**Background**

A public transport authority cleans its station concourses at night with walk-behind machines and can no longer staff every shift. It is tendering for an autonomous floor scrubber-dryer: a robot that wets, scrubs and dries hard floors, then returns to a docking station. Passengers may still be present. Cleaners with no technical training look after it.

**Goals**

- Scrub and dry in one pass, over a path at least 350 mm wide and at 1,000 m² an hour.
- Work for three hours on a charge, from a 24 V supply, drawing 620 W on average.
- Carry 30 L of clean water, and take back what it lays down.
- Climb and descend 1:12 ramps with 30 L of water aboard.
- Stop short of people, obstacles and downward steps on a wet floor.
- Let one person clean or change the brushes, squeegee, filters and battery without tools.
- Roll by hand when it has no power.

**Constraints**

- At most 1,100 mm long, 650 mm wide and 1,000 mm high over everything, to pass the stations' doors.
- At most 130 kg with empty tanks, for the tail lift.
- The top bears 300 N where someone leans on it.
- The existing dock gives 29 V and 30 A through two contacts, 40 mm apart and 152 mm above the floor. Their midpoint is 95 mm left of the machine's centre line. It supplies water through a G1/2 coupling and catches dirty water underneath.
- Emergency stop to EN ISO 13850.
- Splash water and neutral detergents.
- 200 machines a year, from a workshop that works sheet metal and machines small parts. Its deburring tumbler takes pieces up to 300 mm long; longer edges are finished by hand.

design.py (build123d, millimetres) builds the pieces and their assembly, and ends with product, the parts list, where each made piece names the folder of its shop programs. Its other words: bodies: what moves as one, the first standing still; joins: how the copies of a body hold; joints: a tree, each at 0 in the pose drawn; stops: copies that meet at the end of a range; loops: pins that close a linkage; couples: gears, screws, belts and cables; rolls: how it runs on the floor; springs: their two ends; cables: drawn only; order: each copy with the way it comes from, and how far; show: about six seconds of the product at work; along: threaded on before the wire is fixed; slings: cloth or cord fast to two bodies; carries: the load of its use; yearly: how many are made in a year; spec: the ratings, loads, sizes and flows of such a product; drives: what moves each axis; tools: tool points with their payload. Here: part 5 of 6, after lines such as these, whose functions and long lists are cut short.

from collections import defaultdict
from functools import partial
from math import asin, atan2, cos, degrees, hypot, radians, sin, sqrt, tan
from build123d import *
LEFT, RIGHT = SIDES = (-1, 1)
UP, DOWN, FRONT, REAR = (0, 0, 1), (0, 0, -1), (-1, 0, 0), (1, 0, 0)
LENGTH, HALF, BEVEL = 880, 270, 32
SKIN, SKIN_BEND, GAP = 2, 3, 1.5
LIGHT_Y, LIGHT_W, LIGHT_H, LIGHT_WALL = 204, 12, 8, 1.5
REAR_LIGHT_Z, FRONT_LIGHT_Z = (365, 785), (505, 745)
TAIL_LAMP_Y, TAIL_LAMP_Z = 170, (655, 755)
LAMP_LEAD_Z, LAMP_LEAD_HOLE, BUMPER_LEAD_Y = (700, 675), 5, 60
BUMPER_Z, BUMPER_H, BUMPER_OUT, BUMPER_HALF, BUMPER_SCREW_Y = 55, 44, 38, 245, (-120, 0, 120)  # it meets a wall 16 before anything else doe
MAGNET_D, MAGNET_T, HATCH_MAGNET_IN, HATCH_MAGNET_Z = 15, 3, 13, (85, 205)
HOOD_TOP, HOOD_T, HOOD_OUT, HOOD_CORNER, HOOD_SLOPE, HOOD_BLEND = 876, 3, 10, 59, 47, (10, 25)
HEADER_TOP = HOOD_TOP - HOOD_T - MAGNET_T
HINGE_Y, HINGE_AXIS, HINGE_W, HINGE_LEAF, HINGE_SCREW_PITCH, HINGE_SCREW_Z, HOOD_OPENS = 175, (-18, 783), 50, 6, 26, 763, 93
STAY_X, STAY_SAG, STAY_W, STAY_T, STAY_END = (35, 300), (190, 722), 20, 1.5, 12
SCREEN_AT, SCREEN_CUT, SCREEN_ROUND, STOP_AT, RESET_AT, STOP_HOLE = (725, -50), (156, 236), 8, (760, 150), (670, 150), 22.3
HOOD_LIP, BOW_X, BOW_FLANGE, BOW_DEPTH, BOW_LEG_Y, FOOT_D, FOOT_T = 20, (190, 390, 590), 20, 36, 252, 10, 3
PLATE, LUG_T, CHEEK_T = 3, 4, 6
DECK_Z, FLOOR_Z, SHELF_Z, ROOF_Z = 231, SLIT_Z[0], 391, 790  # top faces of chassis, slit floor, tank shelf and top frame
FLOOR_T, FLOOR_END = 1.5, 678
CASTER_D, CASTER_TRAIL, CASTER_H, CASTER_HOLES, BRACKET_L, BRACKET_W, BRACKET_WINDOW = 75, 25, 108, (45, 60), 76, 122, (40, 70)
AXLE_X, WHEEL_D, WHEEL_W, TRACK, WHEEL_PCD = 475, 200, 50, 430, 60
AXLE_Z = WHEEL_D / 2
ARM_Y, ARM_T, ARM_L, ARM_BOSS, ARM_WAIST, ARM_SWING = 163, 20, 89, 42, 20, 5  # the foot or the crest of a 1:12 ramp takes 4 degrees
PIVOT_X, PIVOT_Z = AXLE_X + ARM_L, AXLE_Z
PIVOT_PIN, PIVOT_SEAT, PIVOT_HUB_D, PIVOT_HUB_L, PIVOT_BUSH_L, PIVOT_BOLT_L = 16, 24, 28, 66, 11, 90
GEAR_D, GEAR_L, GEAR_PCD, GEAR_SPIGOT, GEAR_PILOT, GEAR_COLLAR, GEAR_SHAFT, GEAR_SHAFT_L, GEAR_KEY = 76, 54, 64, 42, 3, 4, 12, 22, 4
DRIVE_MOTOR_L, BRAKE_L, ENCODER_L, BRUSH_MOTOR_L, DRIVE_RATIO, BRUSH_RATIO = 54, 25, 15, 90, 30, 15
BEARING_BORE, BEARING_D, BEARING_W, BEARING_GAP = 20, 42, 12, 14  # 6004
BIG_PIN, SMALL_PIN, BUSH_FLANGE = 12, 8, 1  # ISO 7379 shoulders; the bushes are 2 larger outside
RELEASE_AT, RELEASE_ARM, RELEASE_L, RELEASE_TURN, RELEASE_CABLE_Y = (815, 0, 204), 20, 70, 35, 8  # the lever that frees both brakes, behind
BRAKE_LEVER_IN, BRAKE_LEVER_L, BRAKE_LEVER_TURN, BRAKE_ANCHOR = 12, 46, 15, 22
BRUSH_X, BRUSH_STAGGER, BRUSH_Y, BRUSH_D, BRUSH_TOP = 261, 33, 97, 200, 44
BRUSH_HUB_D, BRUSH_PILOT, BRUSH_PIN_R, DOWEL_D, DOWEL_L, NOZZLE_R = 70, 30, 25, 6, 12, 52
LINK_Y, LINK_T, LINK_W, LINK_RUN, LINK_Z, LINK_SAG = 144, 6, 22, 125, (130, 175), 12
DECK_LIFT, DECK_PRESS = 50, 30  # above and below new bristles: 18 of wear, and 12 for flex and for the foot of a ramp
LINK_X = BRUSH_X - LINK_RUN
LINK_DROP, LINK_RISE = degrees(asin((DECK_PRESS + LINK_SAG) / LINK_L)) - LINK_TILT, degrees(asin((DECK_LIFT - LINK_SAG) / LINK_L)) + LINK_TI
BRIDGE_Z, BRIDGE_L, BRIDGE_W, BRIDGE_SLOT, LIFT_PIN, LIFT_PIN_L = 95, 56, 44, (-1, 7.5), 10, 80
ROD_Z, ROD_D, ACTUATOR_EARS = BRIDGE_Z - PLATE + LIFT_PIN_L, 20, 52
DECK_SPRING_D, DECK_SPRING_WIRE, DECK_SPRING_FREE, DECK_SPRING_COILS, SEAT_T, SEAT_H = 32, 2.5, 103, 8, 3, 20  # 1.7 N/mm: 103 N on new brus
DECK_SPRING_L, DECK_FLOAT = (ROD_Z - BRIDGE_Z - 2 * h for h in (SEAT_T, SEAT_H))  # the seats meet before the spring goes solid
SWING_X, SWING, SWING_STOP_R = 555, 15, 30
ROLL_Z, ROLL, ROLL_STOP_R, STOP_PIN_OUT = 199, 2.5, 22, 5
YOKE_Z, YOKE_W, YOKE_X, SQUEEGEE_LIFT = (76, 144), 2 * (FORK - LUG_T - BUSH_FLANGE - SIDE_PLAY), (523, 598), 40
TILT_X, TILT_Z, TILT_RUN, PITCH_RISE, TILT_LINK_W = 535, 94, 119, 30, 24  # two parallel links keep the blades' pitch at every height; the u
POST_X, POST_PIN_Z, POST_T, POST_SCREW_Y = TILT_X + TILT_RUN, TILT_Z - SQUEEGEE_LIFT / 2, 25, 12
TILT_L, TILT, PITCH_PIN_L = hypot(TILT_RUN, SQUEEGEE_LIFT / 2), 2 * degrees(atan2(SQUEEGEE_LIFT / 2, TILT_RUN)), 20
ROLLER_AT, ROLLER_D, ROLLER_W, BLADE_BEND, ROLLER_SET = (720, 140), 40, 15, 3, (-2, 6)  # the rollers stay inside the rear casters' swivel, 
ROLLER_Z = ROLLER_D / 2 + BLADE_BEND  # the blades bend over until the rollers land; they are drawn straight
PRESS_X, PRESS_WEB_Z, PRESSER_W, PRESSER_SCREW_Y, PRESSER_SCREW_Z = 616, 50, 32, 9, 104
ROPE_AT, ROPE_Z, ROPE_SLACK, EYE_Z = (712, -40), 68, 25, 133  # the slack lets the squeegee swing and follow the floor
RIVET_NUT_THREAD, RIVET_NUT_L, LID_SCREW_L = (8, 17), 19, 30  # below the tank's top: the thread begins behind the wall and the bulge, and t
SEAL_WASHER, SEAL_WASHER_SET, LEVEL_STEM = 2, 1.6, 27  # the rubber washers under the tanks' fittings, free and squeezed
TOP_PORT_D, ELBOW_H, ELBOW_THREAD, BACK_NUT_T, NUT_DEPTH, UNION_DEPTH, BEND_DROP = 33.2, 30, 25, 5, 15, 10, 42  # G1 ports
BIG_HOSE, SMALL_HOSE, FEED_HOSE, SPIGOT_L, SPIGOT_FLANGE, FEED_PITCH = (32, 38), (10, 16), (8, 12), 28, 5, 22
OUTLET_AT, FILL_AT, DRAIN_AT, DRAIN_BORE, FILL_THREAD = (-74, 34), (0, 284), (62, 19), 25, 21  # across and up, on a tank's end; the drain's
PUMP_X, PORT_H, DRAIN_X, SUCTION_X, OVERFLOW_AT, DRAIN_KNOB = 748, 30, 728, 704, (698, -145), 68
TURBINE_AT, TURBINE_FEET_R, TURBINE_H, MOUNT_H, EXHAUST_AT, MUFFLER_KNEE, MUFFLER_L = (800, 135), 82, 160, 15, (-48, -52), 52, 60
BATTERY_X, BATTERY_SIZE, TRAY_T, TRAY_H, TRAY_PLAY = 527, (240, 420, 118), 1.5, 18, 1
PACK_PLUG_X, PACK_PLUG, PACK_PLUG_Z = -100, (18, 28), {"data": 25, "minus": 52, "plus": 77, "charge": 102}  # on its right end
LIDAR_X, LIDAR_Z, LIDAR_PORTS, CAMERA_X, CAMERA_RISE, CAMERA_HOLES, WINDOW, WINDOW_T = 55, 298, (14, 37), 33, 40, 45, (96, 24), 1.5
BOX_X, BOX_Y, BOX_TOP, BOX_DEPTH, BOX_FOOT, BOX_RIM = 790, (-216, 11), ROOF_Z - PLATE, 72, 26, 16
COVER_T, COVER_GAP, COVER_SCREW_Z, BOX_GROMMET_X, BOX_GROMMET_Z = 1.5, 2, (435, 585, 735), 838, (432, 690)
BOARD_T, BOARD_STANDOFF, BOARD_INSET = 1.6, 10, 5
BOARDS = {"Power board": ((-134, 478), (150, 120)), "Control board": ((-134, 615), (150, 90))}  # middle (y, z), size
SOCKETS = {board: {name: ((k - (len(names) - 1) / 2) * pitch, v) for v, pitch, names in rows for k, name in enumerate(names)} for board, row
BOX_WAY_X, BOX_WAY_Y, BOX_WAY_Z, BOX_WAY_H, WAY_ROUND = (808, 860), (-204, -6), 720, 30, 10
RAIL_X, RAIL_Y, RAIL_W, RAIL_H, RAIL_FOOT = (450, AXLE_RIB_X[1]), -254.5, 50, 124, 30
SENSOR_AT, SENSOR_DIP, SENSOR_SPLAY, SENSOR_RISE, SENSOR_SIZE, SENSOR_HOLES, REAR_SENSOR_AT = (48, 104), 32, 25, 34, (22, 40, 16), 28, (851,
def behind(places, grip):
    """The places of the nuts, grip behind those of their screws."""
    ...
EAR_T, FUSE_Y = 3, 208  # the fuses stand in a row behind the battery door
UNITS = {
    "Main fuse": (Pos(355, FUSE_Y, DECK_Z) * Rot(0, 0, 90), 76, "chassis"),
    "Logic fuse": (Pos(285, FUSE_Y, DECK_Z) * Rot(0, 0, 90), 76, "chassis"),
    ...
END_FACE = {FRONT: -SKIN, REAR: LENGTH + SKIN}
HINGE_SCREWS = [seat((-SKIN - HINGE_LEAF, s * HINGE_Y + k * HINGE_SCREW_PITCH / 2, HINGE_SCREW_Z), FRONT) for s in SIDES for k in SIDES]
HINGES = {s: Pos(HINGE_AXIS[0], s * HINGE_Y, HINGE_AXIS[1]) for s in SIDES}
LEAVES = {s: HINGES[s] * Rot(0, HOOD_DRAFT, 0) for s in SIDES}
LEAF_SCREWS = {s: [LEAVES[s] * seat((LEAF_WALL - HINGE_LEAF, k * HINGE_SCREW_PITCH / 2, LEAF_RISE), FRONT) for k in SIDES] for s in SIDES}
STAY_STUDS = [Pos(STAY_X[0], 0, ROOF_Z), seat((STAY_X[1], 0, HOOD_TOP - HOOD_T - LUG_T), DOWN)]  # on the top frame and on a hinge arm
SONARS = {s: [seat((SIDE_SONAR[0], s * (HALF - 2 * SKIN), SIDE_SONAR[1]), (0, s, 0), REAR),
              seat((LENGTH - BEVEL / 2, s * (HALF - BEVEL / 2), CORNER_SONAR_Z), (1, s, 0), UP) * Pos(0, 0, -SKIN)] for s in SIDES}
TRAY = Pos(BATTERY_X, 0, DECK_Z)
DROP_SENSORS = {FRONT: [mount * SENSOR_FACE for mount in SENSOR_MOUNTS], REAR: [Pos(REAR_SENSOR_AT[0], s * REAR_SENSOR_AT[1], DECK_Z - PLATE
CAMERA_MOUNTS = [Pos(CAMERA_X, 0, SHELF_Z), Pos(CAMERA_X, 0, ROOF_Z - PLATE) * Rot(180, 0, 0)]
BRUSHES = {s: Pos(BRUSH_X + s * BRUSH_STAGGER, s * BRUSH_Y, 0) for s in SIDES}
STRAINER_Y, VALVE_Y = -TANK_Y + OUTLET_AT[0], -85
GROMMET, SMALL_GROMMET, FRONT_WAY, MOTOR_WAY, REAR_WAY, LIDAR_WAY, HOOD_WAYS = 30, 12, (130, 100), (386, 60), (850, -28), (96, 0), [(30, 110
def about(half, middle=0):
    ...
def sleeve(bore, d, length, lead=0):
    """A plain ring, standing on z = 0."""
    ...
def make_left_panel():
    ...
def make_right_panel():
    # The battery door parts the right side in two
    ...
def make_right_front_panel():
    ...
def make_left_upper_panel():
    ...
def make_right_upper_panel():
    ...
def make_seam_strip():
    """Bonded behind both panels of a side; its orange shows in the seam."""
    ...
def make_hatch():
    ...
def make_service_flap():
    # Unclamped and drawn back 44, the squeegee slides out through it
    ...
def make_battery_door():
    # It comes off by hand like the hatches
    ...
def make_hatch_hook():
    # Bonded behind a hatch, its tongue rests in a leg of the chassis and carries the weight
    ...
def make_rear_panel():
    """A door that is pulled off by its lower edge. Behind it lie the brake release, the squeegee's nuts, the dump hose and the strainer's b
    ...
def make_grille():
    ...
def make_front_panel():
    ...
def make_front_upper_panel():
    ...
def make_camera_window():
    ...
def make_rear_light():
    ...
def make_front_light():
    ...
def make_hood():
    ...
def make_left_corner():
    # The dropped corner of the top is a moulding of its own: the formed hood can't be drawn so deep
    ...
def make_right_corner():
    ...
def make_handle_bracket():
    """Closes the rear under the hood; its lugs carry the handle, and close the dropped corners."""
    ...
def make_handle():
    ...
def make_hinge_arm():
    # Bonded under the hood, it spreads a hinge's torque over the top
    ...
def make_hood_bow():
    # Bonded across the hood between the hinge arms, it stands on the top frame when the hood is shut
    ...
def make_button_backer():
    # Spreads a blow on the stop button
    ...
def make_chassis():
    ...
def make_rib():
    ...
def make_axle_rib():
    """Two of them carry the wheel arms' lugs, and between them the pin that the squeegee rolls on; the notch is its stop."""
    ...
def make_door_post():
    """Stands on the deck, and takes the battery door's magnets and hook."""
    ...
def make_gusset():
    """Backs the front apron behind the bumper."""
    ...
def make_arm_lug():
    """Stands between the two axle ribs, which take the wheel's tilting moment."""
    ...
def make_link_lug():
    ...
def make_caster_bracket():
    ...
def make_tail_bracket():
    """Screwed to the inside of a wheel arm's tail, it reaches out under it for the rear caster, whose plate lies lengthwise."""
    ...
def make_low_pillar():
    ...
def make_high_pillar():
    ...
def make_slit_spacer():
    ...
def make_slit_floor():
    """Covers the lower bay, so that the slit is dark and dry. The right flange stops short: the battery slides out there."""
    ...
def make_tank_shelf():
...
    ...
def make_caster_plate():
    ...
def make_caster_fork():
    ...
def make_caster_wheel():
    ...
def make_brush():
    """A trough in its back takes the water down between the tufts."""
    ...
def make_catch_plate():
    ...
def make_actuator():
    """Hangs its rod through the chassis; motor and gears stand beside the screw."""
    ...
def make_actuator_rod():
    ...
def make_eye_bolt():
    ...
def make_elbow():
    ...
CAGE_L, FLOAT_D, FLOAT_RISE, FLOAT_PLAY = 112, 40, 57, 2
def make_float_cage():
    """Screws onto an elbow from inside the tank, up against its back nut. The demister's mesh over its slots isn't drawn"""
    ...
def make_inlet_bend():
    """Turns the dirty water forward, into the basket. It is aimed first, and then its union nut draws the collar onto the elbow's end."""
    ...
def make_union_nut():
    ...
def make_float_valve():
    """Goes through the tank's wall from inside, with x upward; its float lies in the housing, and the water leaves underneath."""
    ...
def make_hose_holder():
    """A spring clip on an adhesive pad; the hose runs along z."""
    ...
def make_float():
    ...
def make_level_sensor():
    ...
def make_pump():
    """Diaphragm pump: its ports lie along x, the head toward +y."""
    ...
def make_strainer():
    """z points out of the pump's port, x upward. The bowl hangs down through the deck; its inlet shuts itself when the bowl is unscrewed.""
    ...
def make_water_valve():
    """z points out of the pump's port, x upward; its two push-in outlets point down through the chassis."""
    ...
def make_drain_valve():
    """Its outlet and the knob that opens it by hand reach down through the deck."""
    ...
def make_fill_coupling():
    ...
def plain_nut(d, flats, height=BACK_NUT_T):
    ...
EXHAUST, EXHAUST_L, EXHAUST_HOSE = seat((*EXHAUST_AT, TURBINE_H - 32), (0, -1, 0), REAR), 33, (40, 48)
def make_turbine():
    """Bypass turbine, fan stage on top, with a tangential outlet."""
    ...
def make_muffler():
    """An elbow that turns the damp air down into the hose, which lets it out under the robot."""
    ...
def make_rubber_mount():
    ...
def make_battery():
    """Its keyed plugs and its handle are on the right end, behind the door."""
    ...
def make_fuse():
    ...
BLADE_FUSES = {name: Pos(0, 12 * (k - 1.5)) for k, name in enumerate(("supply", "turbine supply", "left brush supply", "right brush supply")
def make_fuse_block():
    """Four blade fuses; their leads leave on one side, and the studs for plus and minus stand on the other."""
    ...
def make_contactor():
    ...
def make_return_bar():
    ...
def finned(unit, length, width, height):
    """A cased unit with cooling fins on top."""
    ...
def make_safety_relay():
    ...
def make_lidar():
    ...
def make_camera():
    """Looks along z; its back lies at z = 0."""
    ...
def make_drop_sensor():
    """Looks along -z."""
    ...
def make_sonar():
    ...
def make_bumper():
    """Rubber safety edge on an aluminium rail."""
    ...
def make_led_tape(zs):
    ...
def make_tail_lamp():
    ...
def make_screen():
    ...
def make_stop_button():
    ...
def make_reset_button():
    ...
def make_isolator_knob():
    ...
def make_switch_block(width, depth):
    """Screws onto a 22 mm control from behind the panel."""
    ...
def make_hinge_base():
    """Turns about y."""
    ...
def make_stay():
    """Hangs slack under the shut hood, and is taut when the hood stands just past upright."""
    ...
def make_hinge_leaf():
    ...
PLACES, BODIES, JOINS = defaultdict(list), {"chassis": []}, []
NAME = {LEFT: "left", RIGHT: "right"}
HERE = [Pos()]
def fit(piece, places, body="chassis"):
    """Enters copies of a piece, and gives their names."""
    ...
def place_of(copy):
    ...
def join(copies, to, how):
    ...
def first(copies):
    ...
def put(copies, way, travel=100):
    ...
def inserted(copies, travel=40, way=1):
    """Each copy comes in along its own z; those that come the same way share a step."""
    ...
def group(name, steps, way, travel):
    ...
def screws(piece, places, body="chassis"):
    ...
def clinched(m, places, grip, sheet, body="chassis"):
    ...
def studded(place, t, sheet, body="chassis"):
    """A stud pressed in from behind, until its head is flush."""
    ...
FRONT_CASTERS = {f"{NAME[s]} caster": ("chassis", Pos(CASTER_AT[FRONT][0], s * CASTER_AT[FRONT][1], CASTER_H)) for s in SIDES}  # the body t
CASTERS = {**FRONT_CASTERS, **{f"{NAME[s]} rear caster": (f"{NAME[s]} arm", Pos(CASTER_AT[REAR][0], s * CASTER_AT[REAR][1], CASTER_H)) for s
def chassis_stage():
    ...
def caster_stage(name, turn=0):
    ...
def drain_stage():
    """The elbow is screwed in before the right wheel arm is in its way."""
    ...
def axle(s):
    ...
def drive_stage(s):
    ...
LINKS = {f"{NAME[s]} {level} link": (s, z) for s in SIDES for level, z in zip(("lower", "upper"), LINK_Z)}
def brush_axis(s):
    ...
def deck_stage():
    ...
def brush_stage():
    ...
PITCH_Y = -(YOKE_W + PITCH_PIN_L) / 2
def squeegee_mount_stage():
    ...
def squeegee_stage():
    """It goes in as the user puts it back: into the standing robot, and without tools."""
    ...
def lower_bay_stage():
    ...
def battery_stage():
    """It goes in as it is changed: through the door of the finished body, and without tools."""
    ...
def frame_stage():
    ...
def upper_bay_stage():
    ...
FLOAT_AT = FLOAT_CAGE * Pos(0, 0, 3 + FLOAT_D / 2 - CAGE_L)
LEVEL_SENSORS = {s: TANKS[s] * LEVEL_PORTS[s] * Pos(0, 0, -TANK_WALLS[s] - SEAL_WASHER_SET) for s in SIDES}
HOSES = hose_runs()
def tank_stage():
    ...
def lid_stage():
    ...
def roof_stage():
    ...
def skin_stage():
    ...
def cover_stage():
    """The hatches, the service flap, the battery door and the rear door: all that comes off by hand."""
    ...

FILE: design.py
def stay_nuts(stud, body):
    places = [Pos(0, s * HINGE_Y) * stud * Pos(0, 0, STAY_T) for s in SIDES]
    return inserted(fit("Wide washer M5", places, body), 120) + inserted(fit("Lock nut M5", [p * Pos(0, 0, 1.2) for p in places], body), 120)


def hood_stage():
    hood = fit("Hood", HERE, "hood")
    bench = first(hood) + put(join(fit("Screen", [Pos(*SCREEN_AT, HOOD_TOP)], "hood"), hood, "glue"), UP)
    button = [Pos(*STOP_AT, HOOD_TOP)]
    bench += put(join(fit("Button backer", [button[0] * Pos(0, 0, -HOOD_T)], "hood"), hood, "glue"), DOWN)
    bench += inserted(fit("Stop button", button, "hood")) + inserted(fit("Stop contacts", behind(button, HOOD_T + SKIN), "hood"))
    reset = [Pos(*RESET_AT, HOOD_TOP)]
    bench += inserted(fit("Reset button", reset, "hood")) + inserted(fit("Reset contacts", behind(reset, HOOD_T), "hood"))
    bench += put(join(fit("Magnet", [Pos(LENGTH - 13, 0, HEADER_TOP)], "hood"), hood, "glue"), DOWN)
    for s in SIDES:
        leaf = LEAF_SCREWS[s]
        arm = join(fit("Hinge arm", [Pos(0, s * HINGE_Y)], "hood"), hood, "glue")
        parts = first(arm) + clinched(5, leaf, HINGE_LEAF + HOOD_T + LUG_T, arm, "hood") + studded(Pos(0, s * HINGE_Y) * STAY_STUDS[1], LUG_T, arm, "hood")
        bench += group(f"{NAME[s]} hinge arm", parts, (0.6, 0, -0.8), 120)
        bench += put(fit("Hinge base", [HINGES[s]]) + fit("Hinge leaf", [LEAVES[s]], "hood"), FRONT) + screws("Button screw M5x16", leaf, "hood")
    for x in BOW_X:
        bow = join(fit("Hood bow", [Pos(x, 0)], "hood"), hood, "glue")
        feet = fit("Rubber foot", [Pos(x + BOW_FLANGE / 2 + SKIN, s * BOW_LEG_Y, ROOF_Z + FOOT_T) for s in SIDES], "hood")
        bench += put(bow, DOWN) + put(join(feet, bow, "glue"), DOWN, 20)
    bench += put(fit("Hood stay", [Pos(0, s * HINGE_Y) for s in SIDES]), DOWN) + stay_nuts(STAY_STUDS[1], "hood")
    steps = group("hood", bench, UP, 200) + screws("Button screw M5x16", HINGE_SCREWS)
    raised = {copy: [0, 0, 300] for copy in BODIES["hood"]}  # the hood is swung open for the last nuts
    return steps + [{**step, "aside": raised} for step in stay_nuts(STAY_STUDS[0], "chassis")]


ORDER = [*chassis_stage(), *[step for name in FRONT_CASTERS for step in caster_stage(name)], *drain_stage(), *drive_stage(LEFT), *drive_stage(RIGHT), *deck_stage(), *lower_bay_stage(),
         *squeegee_mount_stage(), *frame_stage(), *upper_bay_stage(), *tank_stage(), *roof_stage(), *brush_stage(), *skin_stage(), *squeegee_stage(), *battery_stage(), *cover_stage(), *lid_stage(), *hood_stage()]


def hinge(name, on, moves, at, axis, **more):
    return {"name": name, "type": "hinge", "on": on, "moves": moves, "at": list(at), "axis": list(axis), **more}


def slide(name, moves, at, up, down=0, on="chassis", **more):
    return {"name": name, "type": "slide", "on": on, "moves": moves, "at": list(at), "axis": list(UP), "range": [-down, up], **more}


ACROSS = (0, -1, 0)  # about this, the wheels roll forward and what trails rises
JOINTS, STOPS, COUPLES, LOOPS = [], [], [], []
for n, s in enumerate(SIDES, 1):
    side, hub, brush = NAME[s], (AXLE_X, s * ARM_Y, AXLE_Z), BRUSHES[s].position
    JOINTS += [hinge(f"{side} suspension", "chassis", f"{side} arm", (PIVOT_X, s * ARM_Y, PIVOT_Z), (0, 1, 0), range=[-ARM_SWING, ARM_SWING], holds_by="load"),  # the floor holds it
               hinge(f"{side} wheel", f"{side} arm", f"{side} wheel", hub, ACROSS), hinge(f"{side} rotor", f"{side} arm", f"{side} rotor", hub, ACROSS),
               hinge(f"{side} brake lever", f"{side} arm", f"{side} brake lever", hub, (0, 1, 0), range=[0, BRAKE_LEVER_TURN]),
               hinge(f"{side} brush", "deck", f"{side} brush", brush, (0, 0, s)),  # the leading edge sweeps toward the middle
               hinge(f"{side} brush rotor", "deck", f"{side} brush rotor", brush, (0, 0, s)),
               hinge(f"{side} roller", "squeegee", f"{side} roller", (ROLLER_AT[0], s * ROLLER_AT[1], ROLLER_Z), ACROSS)]
    STOPS += [{"joint": f"{side} suspension", "at": way * ARM_SWING, "between": [f"Buffer-{2 * n - k}", f"Axle rib-{2 - k}"]} for k, way in ((1, -1), (0, 1))]
    COUPLES += [{"follows": f"{side} rotor", "drive": f"{side} wheel", "ratio": DRIVE_RATIO, "between": [f"Drive rotor-{n}", f"Drive output-{n}"], "unit": True},
                {"follows": f"{side} brush rotor", "drive": f"{side} brush", "ratio": BRUSH_RATIO, "between": [f"Brush rotor-{n}", f"Brush output-{n}"], "unit": True},
                {"follows": f"{side} brake lever", "drive": "brake release", "ratio": BRAKE_LEVER_TURN / RELEASE_TURN, "cable": True}]
for name, (body, place) in CASTERS.items():
    x, y, z = place.position
    JOINTS += [hinge(name, body, name, (x, y, z), UP, holds_by="load"), hinge(name + " wheel", name, name + " wheel", (x + CASTER_TRAIL, y, CASTER_D / 2), ACROSS)]
for name, (s, z) in LINKS.items():
    JOINTS += [hinge(name, "chassis", name, (LINK_X, s * LINK_Y, z), ACROSS, range=[-LINK_DROP, LINK_RISE])]
    if name == "left lower link":
        JOINTS += [hinge("deck level", name, "deck", (BRUSH_X, s * LINK_Y, z - LINK_SAG), ACROSS, range=[-LINK_RISE, LINK_DROP])]
    else:
        LOOPS += [{"between": [name, "deck"], "at": [BRUSH_X, s * LINK_Y, z - LINK_SAG], "axis": list(ACROSS)}]
JOINTS += [slide("deck lift", "deck rod", (BRUSH_X, 0, ROD_Z), DECK_LIFT, DECK_PRESS), slide("squeegee lift", "squeegee rod", (*ROPE_AT, EYE_Z), ROPE_SLACK + SQUEEGEE_LIFT),
           slide("spring seat", "spring seat", (BRUSH_X, 0, BRIDGE_Z), DECK_FLOAT, on="deck rod"),  # the bridge pushes it up the lift pin
           hinge("brake release", "chassis", "release lever", RELEASE_AT, ACROSS, range=[0, RELEASE_TURN], holds_by=["Release base-1", "Release lever-1"]),
           hinge("squeegee roll", "chassis", "swing block", (SWING_X, 0, ROLL_Z), REAR, range=[-ROLL, ROLL], holds_by="load", after={"squeegee lift": ROPE_SLACK + SQUEEGEE_LIFT}),  # on a level floor the blades hold it level
           hinge("squeegee swing", "swing block", "yoke", (SWING_X, 0, YOKE_Z[0]), UP, range=[-SWING, SWING], holds_by="load"),
           hinge("squeegee tilt", "yoke", "squeegee link", (TILT_X, 0, TILT_Z), ACROSS, range=[0, TILT]),
           hinge("squeegee level", "squeegee link", "squeegee", (POST_X, 0, POST_PIN_Z), ACROSS, range=[-TILT, 0]),
           hinge("pitch link", "yoke", "pitch link", (TILT_X, PITCH_Y, TILT_Z + PITCH_RISE), ACROSS, range=[0, TILT]),
           slide("float", "float", FLOAT_AT.position, FLOAT_RISE, holds_by="load"),
           hinge("hood", "chassis", "hood", (HINGE_AXIS[0], 0, HINGE_AXIS[1]), ACROSS, range=[0, HOOD_OPENS], holds_by=["Hinge base-1", "Hinge leaf-1"])]  # open, it leans past centre into its stays
STOPS += [*[{"joint": "squeegee swing", "at": s * SWING, "between": ["Dowel-8", "Swing block-1"]} for s in SIDES],
          *[{"joint": "squeegee roll", "at": s * ROLL, "between": ["Dowel-7", "Axle rib-2"]} for s in SIDES],
          *[{"joint": "spring seat", "at": at, "between": ["Spring seat-1", other]} for at, other in ((0, "Deck bridge-1"), (DECK_FLOAT, "Spring seat-2"))],
          *[{"joint": "float", "at": at, "between": ["Float-1", "Float cage-1"]} for at in (0, FLOAT_RISE)],
          {"joint": "hood", "at": 0, "between": [f"Magnet-{len(PLACES['Magnet'])}", "Handle bracket-1"]}]
COUPLES += [{"follows": "squeegee level", "drive": "squeegee lift", "ratio": -TILT / (ROPE_SLACK + SQUEEGEE_LIFT), "cable": True}]
LOOPS += [{"between": ["deck", "deck rod"], "type": "slot", "at": [BRUSH_X, 0, BRIDGE_Z - PLATE / 2], "axis": list(UP), "along": list(REAR)},
          {"between": ["pitch link", "squeegee"], "at": [POST_X, PITCH_Y, POST_PIN_Z + PITCH_RISE], "axis": list(ACROSS)}]
SPRINGS = [{"copy": "Deck spring-1", "from": ["spring seat", [BRUSH_X, 0, BRIDGE_Z + SEAT_T]], "to": ["deck rod", [BRUSH_X, 0, ROD_Z - SEAT_T]]},
           {"copy": "Tool spring-1", "from": ["squeegee link", [PRESS_X, 0, PRESS_Z[0]]], "to": ["yoke", [PRESS_X, 0, PRESS_Z[1]]]}]


# Cables

def cable(d, finish, *runs):
    """Each run is a body and the corners of the way on it; between two runs the cable hangs free and flexes."""
    through = []
    for body, *corners in runs:
        points = [Vector(p) for p in corners]
        legs = [b - a for a, b in zip(points, points[1:])]
        marks = [(points[0], legs[0])]
        for p, a, b in zip(points[1:], legs, legs[1:]):
            reach = BEND_RADII * d * tan(radians(a.get_angle(b)) / 2)
            marks += [(p - a.normalized() * reach, a), (p + b.normalized() * reach, b)]
        through += [[body, [round(v, 1) for v in p], [round(v, 3) for v in way.normalized()]] for p, way in [*marks, (points[-1], legs[-1])]]
    return {"d": d, "finish": finish, "through": through}


def fixed(d, finish, *corners):
    return cable(d, finish, ("chassis", *corners))


def on(unit_name, *point):
    return tuple((UNITS[unit_name][0] * Pos(*point)).position)

def socket(board, name, pin=0):
    (y, z), (u, v) = BOARDS[board][0], SOCKETS[board][name]
    return BOX_X + SKIN + BOARD_STANDOFF + BOARD_T, y + u + pin, z + v


def at_height(point, z):
    return point[0], point[1], z


def from_below(end, x, y, z):
    """Rearward at y and z in the lower bay, across at x, and up into the electronics box."""
    return [(x, y, z), (x, end[1], z), *([(x, *end[1:])] if x != end[0] else []), end]


def from_above(end, x, y, z=BOX_WAY_Z):
    """Rearward over the tanks at y and z, through the wall of the electronics box, and down at x."""
    return [(BOX_X - 140, y, z), (BOX_X - 40, end[1], BOX_WAY_Z), (x, end[1], BOX_WAY_Z), *([(x, *end[1:])] if x != end[0] else []), end]


def from_behind(end, s, z):
    """Along the grille at z, from the side s to the right of the electronics box, and in through its upper grommet."""
    x, turn = BOX_GROMMET_X + s * 3, BOX_Y[1] + 45
    return [(REAR_LANE, turn + 35 * (s == RIGHT), z), (x, turn, z), (x, end[1], z), (x, *end[1:]), end]


# All cables pass the battery on its left, tied to both faces of the rails and high enough to clear the pump, so that it slides out to the right. The ties are not drawn
BEND_RADII, RISERS, REAR_LANE = 3.3, (829, 843, 855), 868.5
INNER_LANE = {"supply": 351, "turbine supply": 343, "left brush supply": 335, "left brush": 328, "right brush supply": 321, "right brush": 314, "deck actuator": 307, "logic minus": 301}  # heights
OUTER_LANE = {"logic plus": 351, "contactor": 345, "drive controller": 340, "lidar": 335, "drives": 324, "edge": 317, "front drop": 311, "left encoder": 304, "right encoder": 298}
LANES = {name: (y, z) for y, lane in ((RAIL_Y + SKIN + 3.5, INNER_LANE), (RAIL_Y - 3, OUTER_LANE)) for name, z in lane.items()}
PLUS, MINUS, SHEATH, DATA = "red rubber", "black rubber", "dark grey rubber", "grey rubber"
POWER, CONTROL = (partial(socket, board) for board in BOARDS)
PACK = {name: tuple((TRAY * Pos(PACK_PLUG_X - PACK_PLUG[0] / 2, FUSE_Y + 20, TRAY_T + z)).position) for name, z in PACK_PLUG_Z.items()}
FUSE_OUT, FUSE_IN, LOGIC_OUT, LOGIC_IN, CHARGE_IN, CHARGE_OUT = (on(name, x, 0, 28) for name in ("Main fuse", "Logic fuse", "Charge fuse") for x in (-20, 20))
BLOCK_MINUS, BLOCK_PLUS = (on("Fuse block", 20, y, 28) for y in (-14, 14))
LIVE, SWITCHED = (on("Contactor", 0, y, 68) for y in (-14, 14))
RETURNS = [on("Return bar", x, 0, 28) for x in (18, 0, -18)]
CONTROLLER_FRONT, CONTROLLER_REAR, CONTROLLER_SIDE = on("Drive controller", -62, 25, 19), on("Drive controller", 62, 0, 0)[0], on("Drive controller", 0, 45, 0)[1]
CONVERTER_IN, CONVERTER_OUT = ([on("Converter", x, y, 24) for y in (-6, 18)] for x in (-37, 37))
RELAY_LOW = {name: on("Safety relay", -32, y, z) for name, y, z in (("supply", 16, 43), ("contactor", -14, 43), ("edge", -7, 43), ("lidar", 0, 43), ("drives", 8, 43), ("front drop", 14, 50),
                                                                    ("left drop", 7, 58), ("release", 0, 58), ("right drop", -7, 58), ("left encoder", 18, 55), ("right encoder", -16, 52))}
RELAY_HIGH = [on("Safety relay", 32, y, z) for y, z in ((0, 56), (14, 43))]
COMPUTER_FRONT, COMPUTER_SIDE = on("Computer", 0, 45, 0)[0], on("Computer", -67, 0, 0)[1]


def by_lane(name, x, end, riser=None):
    """Across to the left at x, past the battery in its lane, and up into the electronics box."""
    return [(x, *LANES[name]), *from_below(end, riser or end[0], *LANES[name])]


def supply_cables():
    (x, y), plus, minus, charge = FRONT_WAY, PACK["plus"], PACK["minus"], PACK["charge"]
    logic, back = LANES["logic plus"][1], LANES["logic minus"][1]
    cables = [fixed(7, PLUS, plus, at_height(FUSE_IN, plus[2]), FUSE_IN),
              fixed(7, PLUS, FUSE_OUT, at_height(FUSE_OUT, 292), (310, 152, 292), (x - 4, 152, 292), (x - 4, y + 6, 292), (x - 4, y + 6, 165), (52, y + 6, 165)),
              fixed(7, PLUS, (52, y - 5, 140), (x + 5, y - 5, 140), (x + 5, y - 5, 328), at_height(LIVE, 328), LIVE),
              fixed(6, PLUS, SWITCHED, at_height(SWITCHED, 345), (150, 160, 345), (150, CONTROLLER_FRONT[1], 345), (150, *CONTROLLER_FRONT[1:]), CONTROLLER_FRONT),
              fixed(6, PLUS, SWITCHED, at_height(SWITCHED, 324), at_height(BLOCK_PLUS, 324), BLOCK_PLUS),
              fixed(3, PLUS, LIVE, at_height(LIVE, 312), (190, 210, 312), (265, 210, 312), at_height(LOGIC_IN, 312), LOGIC_IN),
              fixed(3, PLUS, LOGIC_OUT, at_height(LOGIC_OUT, 328), (332, 170, 328), (332, 90, 328), (332, 45, logic), *by_lane("logic plus", 332, CONVERTER_IN[0])),
              fixed(7, MINUS, minus, (390, *minus[1:]), (365, 140, minus[2]), (365, -150, minus[2]), at_height(RETURNS[0], minus[2]), RETURNS[0]),
              fixed(6, MINUS, RETURNS[1], at_height(RETURNS[1], 292), (324, RETURNS[1][1] + 27, 292), (324, RETURNS[1][1] + 27, 250), (CONTROLLER_REAR, RETURNS[1][1] + 15, 250)),
              fixed(6, MINUS, BLOCK_MINUS, at_height(BLOCK_MINUS, 281), (266, 190, 281), (266, 160, 281), (350, 140, 281), (350, -150, 281), (335, -195, 281), at_height(RETURNS[2], 281), RETURNS[2]),
              fixed(3, MINUS, RETURNS[2], at_height(RETURNS[2], back), *by_lane("logic minus", 385, CONVERTER_IN[1])),
              fixed(3, SHEATH, on("Converter", -33, 16, 30), on("Converter", -33, 16, 43), RELAY_LOW["supply"]),
              fixed(4, SHEATH, CONVERTER_OUT[0], at_height(CONVERTER_OUT[0], 550), (RISERS[0], CONTROL("supply")[1], 550), (RISERS[0], *CONTROL("supply")[1:]), CONTROL("supply")),
              fixed(5, SHEATH, (112, COMPUTER_SIDE, 425), (112, 8, 425), (112, 8, BOX_WAY_Z), *from_above(at_height(CONVERTER_OUT[1], 545), RISERS[2] + 1, 8), CONVERTER_OUT[1])]
    for name, place in BLADE_FUSES.items():  # a two-core lead from each blade fuse
        start, z = on("Fuse block", -22, place.position.Y, 22), LANES[name][1]
        cables += [fixed(7 if name == "turbine supply" else 6, SHEATH, start, at_height(start, z), (start[0], 142, z), (348, 105, z), *by_lane(name, 348, POWER(name), RISERS[0]))]
    for s, finish in zip(SIDES, (PLUS, MINUS)):
        lug, way, z = tuple((place_of(f"Ring lug-{1 + (s == LEFT)}") * Pos(LUG_L, 0, LUG_RING[1] / 2)).position), (x + 2, s * 6 - y), 304 + s * 4
        rise, to_pack = [lug, at_height(lug, 200), (60, lug[1], 200), (*way, 200), (*way, z), (190, 135, z), (290, 165, z)], [(385, *charge[1:]), charge]
        runs = [[*rise, at_height(CHARGE_IN, z), CHARGE_IN], [CHARGE_OUT, at_height(CHARGE_OUT, charge[2]), charge]] if finish == PLUS else [[*rise, (370, 180, 320), *to_pack]]
        cables += [fixed(6, finish, *run) for run in runs]
    return cables


def motor_cables():
    cables, encoder = [], -DRIVE_MOTOR_L - BRAKE_L - 7
    for s in SIDES:
        side, z = NAME[s], 254 + s * 4
        for d, start, (dx, dy), x in ((6, (0, 44, 14 - DRIVE_MOTOR_L), (0, 6), 290), (4, (0, 32, -DRIVE_MOTOR_L - 18), (-7, -2), 280), (4, (-5, 32, encoder), (0, -6), 272),
                                      (4, (5, 32, encoder), (7, 0), None)):  # windings, brake, and the encoder's two leads
            plug, way = (axle(s) * Pos(0, 0, -GEAR_L) * Pos(*start)).position, (MOTOR_WAY[0] + dx, s * (MOTOR_WAY[1] + dy))
            if x:
                run = [(*way, z), *[(345 + dx, 20, z), (345 + dx, -70, z)] * (s == RIGHT), (x, -125, z), (x, CONTROLLER_SIDE, z)]
            else:
                level = LANES[f"{side} encoder"][1]
                run = [(*way, level), (332, way[1], level), *to_relay(f"{side} encoder", 332)]
            cables += [cable(d, SHEATH, (f"{side} arm", plug, plug + (0, 0, 4)), ("chassis", (*way, DECK_Z - 8), *run))]
        name = f"{side} brush"
        plug, z = (brush_axis(s) * Pos(26, 0, -GEAR_L - BRUSH_MOTOR_L - 6)).position, LANES[name][1]
        way = [(360, 50, z)] if s == RIGHT else [(320, plug.Y, z), (360, plug.Y, z)]
        cables += [cable(6, SHEATH, ("deck", plug, plug + (0, 0, 4)), ("chassis", *way, *by_lane(name, 360, POWER(name), RISERS[0])))]
    lifter, pump, valve = on("Deck actuator", 0, -57, LANES["deck actuator"][1] - DECK_Z), (RISERS[1], *on("Pump", 0, 0, PORT_H + 28)[1:]), (PUMP_X, VALVE_Y, DECK_Z + PORT_H + 52)
    drain, squeegee, fan = on("Drain valve", 0, -60, 56), on("Squeegee actuator", 0, -57, 70), POWER("turbine")
    return cables + [fixed(4, SHEATH, lifter, (360, *lifter[1:]), *by_lane("deck actuator", 360, POWER("deck actuator"), RISERS[1])),
                     fixed(4, SHEATH, squeegee, *from_below(POWER("squeegee actuator"), RISERS[1], *squeegee[1:])),
                     fixed(4, SHEATH, pump, *from_below(POWER("pump"), RISERS[1], pump[1], 358)),
                     fixed(4, SHEATH, valve, at_height(valve, 364), *from_below(POWER("water valve"), RISERS[1], valve[1], 364)),
                     fixed(4, SHEATH, drain, at_height(drain, 372), *from_below(POWER("drain valve"), RISERS[1], drain[1], 372)),
                     fixed(7, SHEATH, (BOX_GROMMET_X, TURBINE_AT[1] - 24, fan[2]), (BOX_GROMMET_X, *fan[1:]), fan)]


def to_relay(name, x):
    return by_lane(name, x, RELAY_LOW[name])


def sensor_end(sensor, s, out=0, x=0):
    return tuple((sensor * Pos(x, s * (SENSOR_SIZE[1] / 2 + out), -10)).position)


def safety_cables():
    coil, scanner, (x, y) = on("Contactor", 0, -27, 29), (LIDAR_X, 36, LIDAR_Z + LIDAR_PORTS[1]), FRONT_WAY
    stop, reset, way = (STOP_AT[0] - 18, STOP_AT[1], 831), [(RESET_AT[0] + s * 15, RESET_AT[1], 831) for s in SIDES], HOOD_WAYS[1]
    (left, right), status, switch = DROP_SENSORS[FRONT], CONTROL("safety controller"), (RELEASE_AT[0] + 10, -18, RELEASE_AT[2])
    level = OUTER_LANE
    cables = [fixed(4, SHEATH, coil, (coil[0], 160, coil[2]), (108, 130, coil[2]), (108, 130, level["contactor"]), *to_relay("contactor", 108)),
              fixed(3, DATA, (-SKIN, BUMPER_LEAD_Y, BUMPER_Z), (70, BUMPER_LEAD_Y, BUMPER_Z), (70, BUMPER_LEAD_Y, 200), (x - 6, y - 5, 200), (x - 6, y - 5, level["edge"]), (108, 40, level["edge"]),
                    *to_relay("edge", 108)),
              fixed(4, DATA, scanner, (LIDAR_X, 70, scanner[2]), (108, 70, scanner[2]), *to_relay("lidar", 108)),
              fixed(4, SHEATH, (CONTROLLER_REAR, -222, 258), (314, -222, 258), (314, -222, level["drives"]), *to_relay("drives", 314)),
              fixed(3, DATA, sensor_end(left, RIGHT), sensor_end(left, RIGHT, 16), sensor_end(right, LEFT, 16), sensor_end(right, LEFT)),
              fixed(3, DATA, sensor_end(left, LEFT), sensor_end(left, LEFT, 25), (72, -200, level["front drop"]), *to_relay("front drop", 72)),
              fixed(3, DATA, switch, (switch[0], REAR_WAY[1], switch[2]), at_height(RELAY_LOW["release"], switch[2]), RELAY_LOW["release"]),
              fixed(4, DATA, RELAY_HIGH[1], at_height(RELAY_HIGH[1], 672), (RELAY_HIGH[1][0], status[1], 672), (RELAY_HIGH[1][0], *status[1:]), status),
              fixed(4, DATA, stop, reset[1]),
              cable(4, DATA, ("hood", reset[0], (80, *stop[1:])), ("chassis", (*way, ROOF_Z + 4), (*way, BOX_WAY_Z), (140, -16, BOX_WAY_Z), *from_above(RELAY_HIGH[0], RELAY_HIGH[0][0], -16)))]
    for s, sensor in zip(SIDES, DROP_SENSORS[REAR]):
        start, end = tuple((sensor * Pos(-SENSOR_SIZE[0] / 2, -s * 10, -10)).position), RELAY_LOW[f"{NAME[s]} drop"]
        x, y, z = (sensor * Pos(-SENSOR_SIZE[0] / 2 - 10, -s * 10, -10)).position
        cables += [fixed(3, DATA, start, (x, y, z), (end[0] + 12, s * 150, z), (end[0] + 12, end[1] + s * 25, z), at_height(end, z), end)]
    return cables


def release_cables():
    """Bowden cables from the release lever to both brakes."""
    cables = []
    for s in SIDES:
        (x, y, z), end = (axle(s) * Pos(0, BRAKE_LEVER_L, BRAKE_LEVER_Z)).position, (s * RELEASE_CABLE_Y, RELEASE_AT[2] - RELEASE_ARM)
        cables += [cable(4, SHEATH, (f"{NAME[s]} brake lever", (x + 4, y, z), (x + 6, y, z)), (f"{NAME[s]} arm", (x + BRAKE_ANCHOR - 3, y, z), (x + BRAKE_ANCHOR + 6, y, z)),
                         ("chassis", (575, s * 42, 165), (625, s * 42, end[1]), (675, *end), (RELEASE_AT[0] - 28, *end)), ("release lever", (RELEASE_AT[0] - 6, *end), (RELEASE_AT[0] - 4, *end)))]
    return cables


def data_cables():
    scanner, way, screen = (LIDAR_X, 36, LIDAR_Z + LIDAR_PORTS[0]), HOOD_WAYS[0], (SCREEN_AT[0] - 50, SCREEN_AT[1] - 60, HOOD_TOP - 26)
    low, high = ((CAMERA_X - 14, 45, (mount * Pos(0, 0, CAMERA_RISE)).position.Z) for mount in CAMERA_MOUNTS)
    link, way_in = (POWER("CAN"), CONTROL("power board")), BOX_GROMMET_Z[1]
    cables = [fixed(4, DATA, scanner, (LIDAR_X, 58, scanner[2]), (LIDAR_WAY[0], 58, scanner[2]), (*LIDAR_WAY, scanner[2]), (*LIDAR_WAY, 412), (LIDAR_WAY[0], COMPUTER_SIDE, 412)),
              fixed(4, DATA, low, (low[0], 80, low[2]), (COMPUTER_FRONT, 80, low[2])),
              fixed(4, DATA, high, (high[0], 95, high[2]), (high[0], 95, 425), (COMPUTER_FRONT, 95, 425)),
              cable(5, DATA, ("hood", screen, at_height(screen, 830), (110, screen[1], 830)), ("chassis", (*way, ROOF_Z + 4), (*way, 740), (15, way[1], 660), (15, way[1], 425), (COMPUTER_FRONT, way[1], 425))),
              fixed(4, DATA, (78, COMPUTER_SIDE, 425), (78, 0, 425), (78, 0, BOX_WAY_Z), *from_above(CONTROL("computer"), RISERS[0], 0)),
              fixed(4, DATA, link[0], *[(RISERS[0] - 6, *end[1:]) for end in link], link[1]),
              fixed(4, DATA, (CONTROLLER_REAR, -230, 248), (322, -230, 248), (322, -230, OUTER_LANE["drive controller"]), *by_lane("drive controller", 322, CONTROL("drive controller"), RISERS[2])),
              fixed(4, DATA, PACK["data"], (385, *PACK["data"][1:]), (385, 160, 268), (360, 135, 268), (360, -140, 268), (320, -172, 248), (CONTROLLER_REAR, -172, 248))]
    for s, kind in zip(SIDES, ("clean", "recovery")):
        side, level = NAME[s], tuple((LEVEL_SENSORS[s] * Pos(0, 0, LEVEL_STEM)).position)
        flank, corner = (SONARS[s][k] * Pos(35, 0, -6) for k in (0, 1))
        flank, corner, flank_end, corner_end = tuple(flank.position), tuple(corner.position), CONTROL(f"{side} side sonar"), CONTROL(f"{side} corner sonar")
        front, rear, rear_end = (END_FACE[FRONT], s * LIGHT_Y, LAMP_LEAD_Z[0]), (END_FACE[REAR], s * LIGHT_Y, LAMP_LEAD_Z[0]), CONTROL(f"{side} rear light")
        cables += [fixed(3, DATA, level, at_height(level, 746), (level[0], s * 20, 746), *from_above(CONTROL(f"{kind} level"), RISERS[0], s * 20, 746)),
                   fixed(3, DATA, flank, (660, *flank[1:]), (660, flank[1], 600), (660, flank_end[1], 600), (660, flank_end[1], BOX_WAY_Z), *from_above(flank_end, RISERS[0], 0)[2:]),
                   fixed(3, DATA, corner, at_height(corner, way_in - 4), (REAR_LANE + 1, s * 236, way_in - 4), *from_behind(corner_end, s, way_in - 4)),
                   fixed(4, SHEATH, front, (95, *front[1:]), (95, s * 20, 730), *from_above(CONTROL(f"{side} front light"), RISERS[0], s * 20, 730)),
                   fixed(4, SHEATH, rear, (REAR_LANE, *rear[1:]), *from_behind(rear_end, s, way_in + 4)),
                   fixed(4, SHEATH, *[(x, s * y, LAMP_LEAD_Z[1]) for x, y in ((rear[0], LIGHT_Y), (REAR_LANE, LIGHT_Y), (REAR_LANE, TAIL_LAMP_Y), (rear[0], TAIL_LAMP_Y))])]
    return cables


# Battery rail, 25.6 V, 60 A: pack, main fuse, isolator, contactor (10 mm2); all returns meet on the return bar. All seven fuses and the pack's plugs lie behind the battery door.
# Charge rail, 29 V, 30 A (6 mm2): dock contacts, 40 A fuse, the pack's charge port, which lets no current back, so the contacts are dead off the dock.
# Motor rail, 25.6 V, behind the contactor:
#   drive controller, 28 A peak (6 mm2): both wheel motors (14 A peak each), their brakes and their encoders, three cables a side
#   fuse block, 26 A (6 mm2), and from it four two-core leads to the power board: turbine 12.5 A on 20 A (2.5 mm2), brushes 5 A on 10 A each, and the rest on 7.5 A (1.5 mm2)
#   power board: turbine, brushes, pump 0.8 A, water and drain valves 0.3 A each on MOSFETs; deck and squeegee actuators, 1 A and 0.5 A, on H-bridges
#   A shunt under each brush's MOSFET and the turbine's trips it well before its fuse: a brush at 6 A for 5 s or 9 A for 0.1 s, the turbine at 15 A for 5 s or 19 A for 0.1 s.
#   The motors start on a ramp. A trip, or no current in a motor that is on, shuts the water, lifts the deck and is reported over CAN.
# Logic rail, 25.6 V, 7.5 A fuse, ahead of the contactor: converter and safety controller, which feeds the four drop sensors and the drive controller's key input; that precharges the motor rail.
# 12 V rail, 8 A, from the converter: the computer, which feeds lidar, screen and both cameras; the control board, which switches the six lights.
# 5 V rail, 0.2 A, from the control board: four sonars, two level sensors, and the safety controller's two status contacts.
# CAN links computer, control board, power board, drive controller and the pack's BMS.
# The safety controller has an input of its own for each of: stop button, reset button, 8k2 safety edge, lidar fields, front and rear drop sensors, the release lever's switch,
# the control board's dock request, and the second lead of each safety encoder, from which it knows each wheel's speed and direction.
#   The robot works at 0.75 m/s. Always: over 0.8 m/s forward or 0.3 m/s in reverse, the drives lose their torque by two STO lines and the brakes close. The speed selects the lidar's field.
#   The drives slow it at 1 m/s², with 13 N m each at most, which is what the spring brakes give; the rear casters then still carry 70 N with empty tanks.
#   Lidar, edge or a drop sensor: the drives brake, then STO. Once both wheels stand, torque returns for 0.1 m/s at most and only away from what tripped; any other move is STO again.
#   Dock request: at 0.1 m/s or less, and for 30 s, the lidar's front field is muted. The edge and the drop sensors never are.
#   Stop button or release lever: STO, and the contactor drops as well; all motors stop and the brakes close. Its mirror contact is read back, and only the reset button restarts.
#   Without power the release lever holds both brakes open, and the robot is pushed by its handle.
CABLES = [*supply_cables(), *motor_cables(), *safety_cables(), *release_cables(), *data_cables(),
          cable(2, "stainless steel", ("squeegee rod", (*ROPE_AT, EYE_Z - 22), (ROPE_AT[0] + 10, ROPE_AT[1], EYE_Z - 22)),
                ("squeegee", (ROPE_AT[0] + 10, ROPE_AT[1], ROPE_Z + 2), (*ROPE_AT, ROPE_Z + 2)))]  # the rope that lifts the squeegee; its crimped eyes are not drawn


def copies(name, piece):
    return [place * piece for place in PLACES[name]]


if __name__ == "__main__":
    assembly = Compound(children=[
        *copies("Left panel", make_left_panel()),  # Left panel
        *copies("Right panel", make_right_panel()),  # Right panel
        *copies("Right front panel", make_right_front_panel()),  # Right front panel
        *copies("Left upper panel", make_left_upper_panel()),  # Left upper panel
        *copies("Right upper panel", make_right_upper_panel()),  # Right upper panel
        *copies("Seam strip", make_seam_strip()),  # Seam strip
        *copies("Hatch", make_hatch()),  # Hatch
        *copies("Service flap", make_service_flap()),  # Service flap
        *copies("Battery door", make_battery_door()),  # Battery door
        *copies("Hatch hook", make_hatch_hook()),  # Hatch hook
        *copies("Rear panel", make_rear_panel()),  # Rear panel
        *copies("Grille", make_grille()),  # Grille
        *copies("Front panel", make_front_panel()),  # Front panel
        *copies("Front upper panel", make_front_upper_panel()),  # Front upper panel
        *copies("Camera window", make_camera_window()),  # Camera window
        *copies("Rear light", make_rear_light()),  # Rear light
        *copies("Front light", make_front_light()),  # Front light
        *copies("Hood", make_hood()),  # Hood
        *copies("Left corner", make_left_corner()),  # Left corner
        *copies("Right corner", make_right_corner()),  # Right corner
        *copies("Handle bracket", make_handle_bracket()),  # Handle bracket
        *copies("Handle", make_handle()),  # Handle
        *copies("Hinge arm", make_hinge_arm()),  # Hinge arm
        *copies("Hood bow", make_hood_bow()),  # Hood bow
        *copies("Button backer", make_button_backer()),  # Button backer
        *copies("Chassis", make_chassis()),  # Chassis
        *copies("Rib", make_rib()),  # Rib
        *copies("Axle rib", make_axle_rib()),  # Axle rib
        *copies("Gusset", make_gusset()),  # Gusset
        *copies("Arm lug", make_arm_lug()),  # Arm lug
        *copies("Link lug", make_link_lug()),  # Link lug
        *copies("Caster bracket", make_caster_bracket()),  # Caster bracket
        *copies("Door post", make_door_post()),  # Door post
        *copies("Low pillar", make_low_pillar()),  # Low pillar
        *copies("High pillar", make_high_pillar()),  # High pillar
        *copies("Slit spacer", make_slit_spacer()),  # Slit spacer
        *copies("Slit floor", make_slit_floor()),  # Slit floor
        *copies("Tank shelf", make_tank_shelf()),  # Tank shelf
        *copies("Top frame", make_top_frame()),  # Top frame
        *copies("Wheel arm", make_wheel_arm()),  # Wheel arm
        *copies("Tail bracket", make_tail_bracket()),  # Tail bracket
        *copies("Pivot hub", make_pivot_hub()),  # Pivot hub
        *copies("Pivot sleeve", make_pivot_sleeve()),  # Pivot sleeve
        *copies("Bearing housing", make_bearing_housing()),  # Bearing housing
        *copies("Wheel shaft", make_wheel_shaft()),  # Wheel shaft
        *copies("Inner spacer", make_inner_spacer()),  # Inner spacer
        *copies("Outer spacer", make_outer_spacer()),  # Outer spacer
        *copies("Seal sleeve", make_seal_sleeve()),  # Seal sleeve
        *copies("Wheel hub", make_wheel_hub()),  # Wheel hub
        *copies("Hub washer", make_hub_washer()),  # Hub washer
        *copies("Drive gearbox", make_gearbox()),  # Drive gearbox
        *copies("Drive output", make_gear_output()),  # Drive output
        *copies("Drive motor", make_motor(DRIVE_MOTOR_L, 0)),  # Drive motor
        *copies("Drive rotor", make_rotor(DRIVE_MOTOR_L, BRAKE_L + 10)),  # Drive rotor
        *copies("Drive brake", make_brake()),  # Drive brake
        *copies("Brake lever", make_brake_lever()),  # Brake lever
        *copies("Drive encoder", make_encoder()),  # Drive encoder
        *copies("Release base", make_release_base()),  # Release base
        *copies("Release lever", make_release_lever()),  # Release lever
        *copies("Wheel rim", make_wheel_rim()),  # Wheel rim
        *copies("Tyre", make_tyre()),  # Tyre
        *copies("Caster plate", make_caster_plate()),  # Caster plate
        *copies("Caster fork", make_caster_fork()),  # Caster fork
        *copies("Caster wheel", make_caster_wheel()),  # Caster wheel
        *copies("Bearing inner ring", sleeve(BEARING_BORE, 27, BEARING_W)),  # Bearing inner ring
        *copies("Bearing outer ring", sleeve(27.6, BEARING_D, BEARING_W)),  # Bearing outer ring
        *copies("Shaft seal", make_shaft_seal()),  # Shaft seal
        *copies("Wheel key", make_wheel_key()),  # Wheel key
        *copies("Buffer", make_buffer()),  # Buffer
        *copies("Deck pan", make_deck_pan()),  # Deck pan
        *copies("Deck rim", make_deck_rim()),  # Deck rim
        *copies("Splash skirt", make_splash_skirt()),  # Splash skirt
        *copies("Skirt strap", make_skirt_strap()),  # Skirt strap
        *copies("Deck cheek", make_deck_cheek()),  # Deck cheek
        *copies("Deck bridge", make_deck_bridge()),  # Deck bridge
        *copies("Deck link", make_deck_link()),  # Deck link
        *copies("Deck spring", make_deck_spring()),  # Deck spring
        *copies("Spring seat", make_spring_seat()),  # Spring seat
        *copies("Nozzle", make_nozzle()),  # Nozzle
        *copies("Brush hub", make_brush_hub()),  # Brush hub
        *copies("Brush gearbox", make_gearbox()),  # Brush gearbox
        *copies("Brush output", make_gear_output()),  # Brush output
        *copies("Brush motor", make_motor(BRUSH_MOTOR_L, 6)),  # Brush motor
        *copies("Brush rotor", make_rotor(BRUSH_MOTOR_L, -1)),  # Brush rotor
        *copies("Brush", make_brush()),  # Brush
        *copies("Catch plate", make_catch_plate()),  # Catch plate
        *copies("Deck actuator", make_actuator()),  # Deck actuator
        *copies("Deck rod", make_actuator_rod()),  # Deck rod
        *copies("Swing block", make_swing_block()),  # Swing block
        *copies("Squeegee yoke", make_squeegee_yoke()),  # Squeegee yoke
        *copies("Presser", make_presser()),  # Presser
        *copies("Tool spring", make_tool_spring()),  # Tool spring
        *copies("Squeegee link", make_squeegee_link()),  # Squeegee link
        *copies("Pitch link", make_pitch_link()),  # Pitch link
        *copies("Squeegee post", make_squeegee_post()),  # Squeegee post
        *copies("Squeegee arm", make_squeegee_arm()),  # Squeegee arm
        *copies("Squeegee bar", make_squeegee_bar()),  # Squeegee bar
        *copies("Front blade", make_front_blade()),  # Front blade
        *copies("Rear blade", make_rear_blade()),  # Rear blade
        *copies("Front strap", make_front_strap()),  # Front strap
        *copies("Rear strap", make_rear_strap()),  # Rear strap
        *copies("Roller carrier", make_roller_carrier()),  # Roller carrier
        *copies("Roller", make_roller()),  # Roller
        *copies("Squeegee spout", make_squeegee_spout()),  # Squeegee spout
        *copies("Squeegee actuator", make_actuator()),  # Squeegee actuator
        *copies("Squeegee rod", make_actuator_rod()),  # Squeegee rod
        *copies("Eye bolt", make_eye_bolt()),  # Eye bolt
        *copies("Clean tank", make_clean_tank()),  # Clean tank
        *copies("Recovery tank", make_recovery_tank()),  # Recovery tank
        *copies("Small spigot", make_small_spigot()),  # Small spigot
        *copies("Clean lid", make_tank_lid()),  # Clean lid
        *copies("Recovery lid", make_tank_lid()),  # Recovery lid
        *copies("Lid gasket", make_lid_gasket()),  # Lid gasket
        *copies("Tank band", make_tank_band()),  # Tank band
        *copies("Tank stop", make_tank_stop()),  # Tank stop
        *copies("Closed insert", make_closed_insert()),  # Closed insert
        *copies("Elbow washer", sleeve(TOP_PORT_D, 42, SEAL_WASHER)),  # Elbow washer
        *copies("Sensor washer", sleeve(10, 17, SEAL_WASHER)),  # Sensor washer
        *copies("Valve washer", sleeve(FILL_THREAD, 30, SEAL_WASHER)),  # Valve washer
        *copies("Elbow", make_elbow()),  # Elbow
        *copies("Elbow nut", plain_nut(TOP_PORT_D, 41)),  # Elbow nut
        *copies("Inlet bend", make_inlet_bend()),  # Inlet bend
        *copies("Union nut", make_union_nut()),  # Union nut
        *copies("Strainer basket", make_strainer_basket()),  # Strainer basket

        *copies("Float cage", make_float_cage()),  # Float cage
        *copies("Float", make_float()),  # Float
        *copies("Float valve", make_float_valve()),  # Float valve
        *copies("Level sensor", make_level_sensor()),  # Level sensor
        *copies("Pump", make_pump()),  # Pump
        *copies("Strainer", make_strainer()),  # Strainer
        *copies("Water valve", make_water_valve()),  # Water valve
        *copies("Drain valve", make_drain_valve()),  # Drain valve
        *copies("Fill coupling", make_fill_coupling()),  # Fill coupling
        *copies("Coupling nut", plain_nut(FILL_THREAD, 27)),  # Coupling nut
        *copies("Turbine", make_turbine()),  # Turbine
        *copies("Muffler", make_muffler()),  # Muffler
        *copies("Muffler clip", make_hose_clip(EXHAUST_HOSE)),  # Muffler clip
        *copies("Rubber mount", make_rubber_mount()),  # Rubber mount
        *copies("Water hose", make_hose(*HOSES["Water hose"])),  # Water hose
        *copies("Fill hose", make_hose(*HOSES["Fill hose"])),  # Fill hose
        *copies("Left feed hose", make_hose(*HOSES["Left feed hose"])),  # Left feed hose
        *copies("Right feed hose", make_hose(*HOSES["Right feed hose"])),  # Right feed hose
        *copies("Drain hose", make_hose(*HOSES["Drain hose"])),  # Drain hose
        *copies("Dump hose", make_hose(*HOSES["Dump hose"])),  # Dump hose
        *copies("Overflow hose", make_hose(*HOSES["Overflow hose"])),  # Overflow hose
        *copies("Exhaust hose", make_hose(*HOSES["Exhaust hose"])),  # Exhaust hose
        *copies("Air hose", make_hose(*HOSES["Air hose"])),  # Air hose
        *copies("Suction hose", make_hose(*HOSES["Suction hose"])),  # Suction hose
        *copies("Feed hose clip", make_hose_clip(FEED_HOSE)),  # Feed hose clip
        *copies("Small hose clip", make_hose_clip(SMALL_HOSE)),  # Small hose clip
        *copies("Big hose clip", make_hose_clip(BIG_HOSE)),  # Big hose clip
        *copies("Hose holder", make_hose_holder()),  # Hose holder
        *copies("Battery tray", make_battery_tray()),  # Battery tray
        *copies("Battery clamp", make_battery_clamp()),  # Battery clamp
        *copies("Cable rail", make_cable_rail()),  # Cable rail
        *copies("Lidar bracket", make_lidar_bracket()),  # Lidar bracket
        *copies("Camera bracket", make_camera_bracket()),  # Camera bracket
        *copies("Sensor bracket", make_sensor_bracket()),  # Sensor bracket
        *copies("Electronics box", make_electronics_box()),  # Electronics box
        *copies("Box cover", make_box_cover()),  # Box cover
        *copies("Box gasket", make_box_gasket()),  # Box gasket
        *copies("Power board", make_power_board()),  # Power board
        *copies("Control board", make_control_board()),  # Control board
        *copies("Contact block", make_contact_block()),  # Contact block
        *copies("Charging contact", make_charging_contact()),  # Charging contact
        *copies("Ring lug", make_ring_lug()),  # Ring lug
        *copies("Battery", make_battery()),  # Battery
        *copies("Main fuse", make_fuse()),  # Main fuse
        *copies("Logic fuse", make_fuse()),  # Logic fuse
        *copies("Charge fuse", make_fuse()),  # Charge fuse
        *copies("Fuse block", make_fuse_block()),  # Fuse block
        *copies("Contactor", make_contactor()),  # Contactor
        *copies("Return bar", make_return_bar()),  # Return bar
        *copies("Drive controller", finned("Drive controller", 124, 90, 36)),  # Drive controller
        *copies("Computer", finned("Computer", 134, 90, 55)),  # Computer
        *copies("Converter", finned("Converter", 74, 50, 30)),  # Converter
        *copies("Safety relay", make_safety_relay()),  # Safety relay
        *copies("Lidar", make_lidar()),  # Lidar
        *copies("Camera", make_camera()),  # Camera
        *copies("Drop sensor", make_drop_sensor()),  # Drop sensor
        *copies("Sonar", make_sonar()),  # Sonar
        *copies("Bumper", make_bumper()),  # Bumper
        *copies("Rear LED tape", make_led_tape(REAR_LIGHT_Z)),  # Rear LED tape
        *copies("Front LED tape", make_led_tape(FRONT_LIGHT_Z)),  # Front LED tape
        *copies("Tail lamp", make_tail_lamp()),  # Tail lamp
        *copies("Screen", make_screen()),  # Screen
        *copies("Stop button", make_stop_button()),  # Stop button
        *copies("Stop contacts", make_switch_block(36, 46)),  # Stop contacts
        *copies("Reset button", make_reset_button()),  # Reset button
        *copies("Reset contacts", make_switch_block(30, 46)),  # Reset contacts
        *copies("Isolator knob", make_isolator_knob()),  # Isolator knob
        *copies("Isolator", make_switch_block(50, 52)),  # Isolator
        *copies("Hood stay", make_stay()),  # Hood stay
        *copies("Hinge base", make_hinge_base()),  # Hinge base
        *copies("Hinge leaf", make_hinge_leaf()),  # Hinge leaf
        *copies("Apron grommet", make_grommet(SMALL_GROMMET, PLATE)),  # Apron grommet
        *copies("Floor grommet", make_grommet(SMALL_GROMMET, FLOOR_T)),  # Floor grommet
        *copies("Grommet", make_grommet(GROMMET, PLATE)),  # Grommet
        *copies("Box grommet", make_grommet(GROMMET, SKIN)),  # Box grommet
        *copies("Shelf edging", make_edging(BOX_WAY_X, BOX_WAY_Y, PLATE)),  # Shelf edging
        *copies("Box edging", make_edging(BOX_WAY_Y, about(BOX_WAY_H / 2), SKIN)),  # Box edging
        *copies("Bush 16", make_bush(PIVOT_PIN, PIVOT_BUSH_L)),  # Bush 16
        *copies("Bush 12", make_bush(BIG_PIN, 8)),  # Bush 12
        *copies("Bush 8", make_bush(SMALL_PIN, LINK_T / 2 - 0.1)),  # Bush 8
        *copies("Shoulder screw 8x8", make_shoulder_screw(8, 8)),  # Shoulder screw 8x8
        *copies("Shoulder screw 8x20", make_shoulder_screw(8, 20)),  # Shoulder screw 8x20
        *copies("Shoulder screw 8x16", make_shoulder_screw(8, 16)),  # Shoulder screw 8x16
        *copies("Shoulder screw 10x80", make_shoulder_screw(10, 80)),  # Shoulder screw 10x80
        *copies("Shoulder screw 12x50", make_shoulder_screw(12, 50)),  # Shoulder screw 12x50
        *copies("Shoulder screw 12x80", make_shoulder_screw(12, 80)),  # Shoulder screw 12x80
        *copies("Shoulder screw 12x90", make_shoulder_screw(12, 90)),  # Shoulder screw 12x90
        *copies("Thumb screw M4x12", make_flat_thumb_screw()),  # Thumb screw M4x12
        *copies("Thumb screw M5x10", make_thumb_screw(10)),  # Thumb screw M5x10
        *copies("Thumb screw M5x30", make_thumb_screw(LID_SCREW_L)),  # Thumb screw M5x30
        *copies("Black screw M4x10", make_button_screw(4, 10)),  # Black screw M4x10
        *copies("Black cap screw M4x8", make_cap_screw(4, 8)),  # Black cap screw M4x8
        *copies("Stud M8x45", make_pin(8, (-45, 0))),  # Stud M8x45
        *copies("Hand nut", make_hand_nut()),  # Hand nut
        *copies("Wide washer M5", sleeve(5.3, 15, 1.2)),  # Wide washer M5
        *copies("Washer M6", sleeve(6.4, 12, WASHER_T)),  # Washer M6
        *copies("Wide washer M8", sleeve(8.4, 24, CONTACT_WASHER)),  # Wide washer M8
        *copies("Spring washer M8", sleeve(8.4, 18, CONTACT_WASHER)),  # Spring washer M8
        *copies("Dowel", make_pin(DOWEL_D, (0, DOWEL_L), 0.6)),  # Dowel
        *copies("Magnet", make_pin(MAGNET_D, (0, MAGNET_T), 0.15)),  # Magnet
        *copies("Door magnet", make_pin(MAGNET_D, (0, SKIN), 0.15)),  # Door magnet
        *copies("Rubber foot", make_rubber_foot()),  # Rubber foot
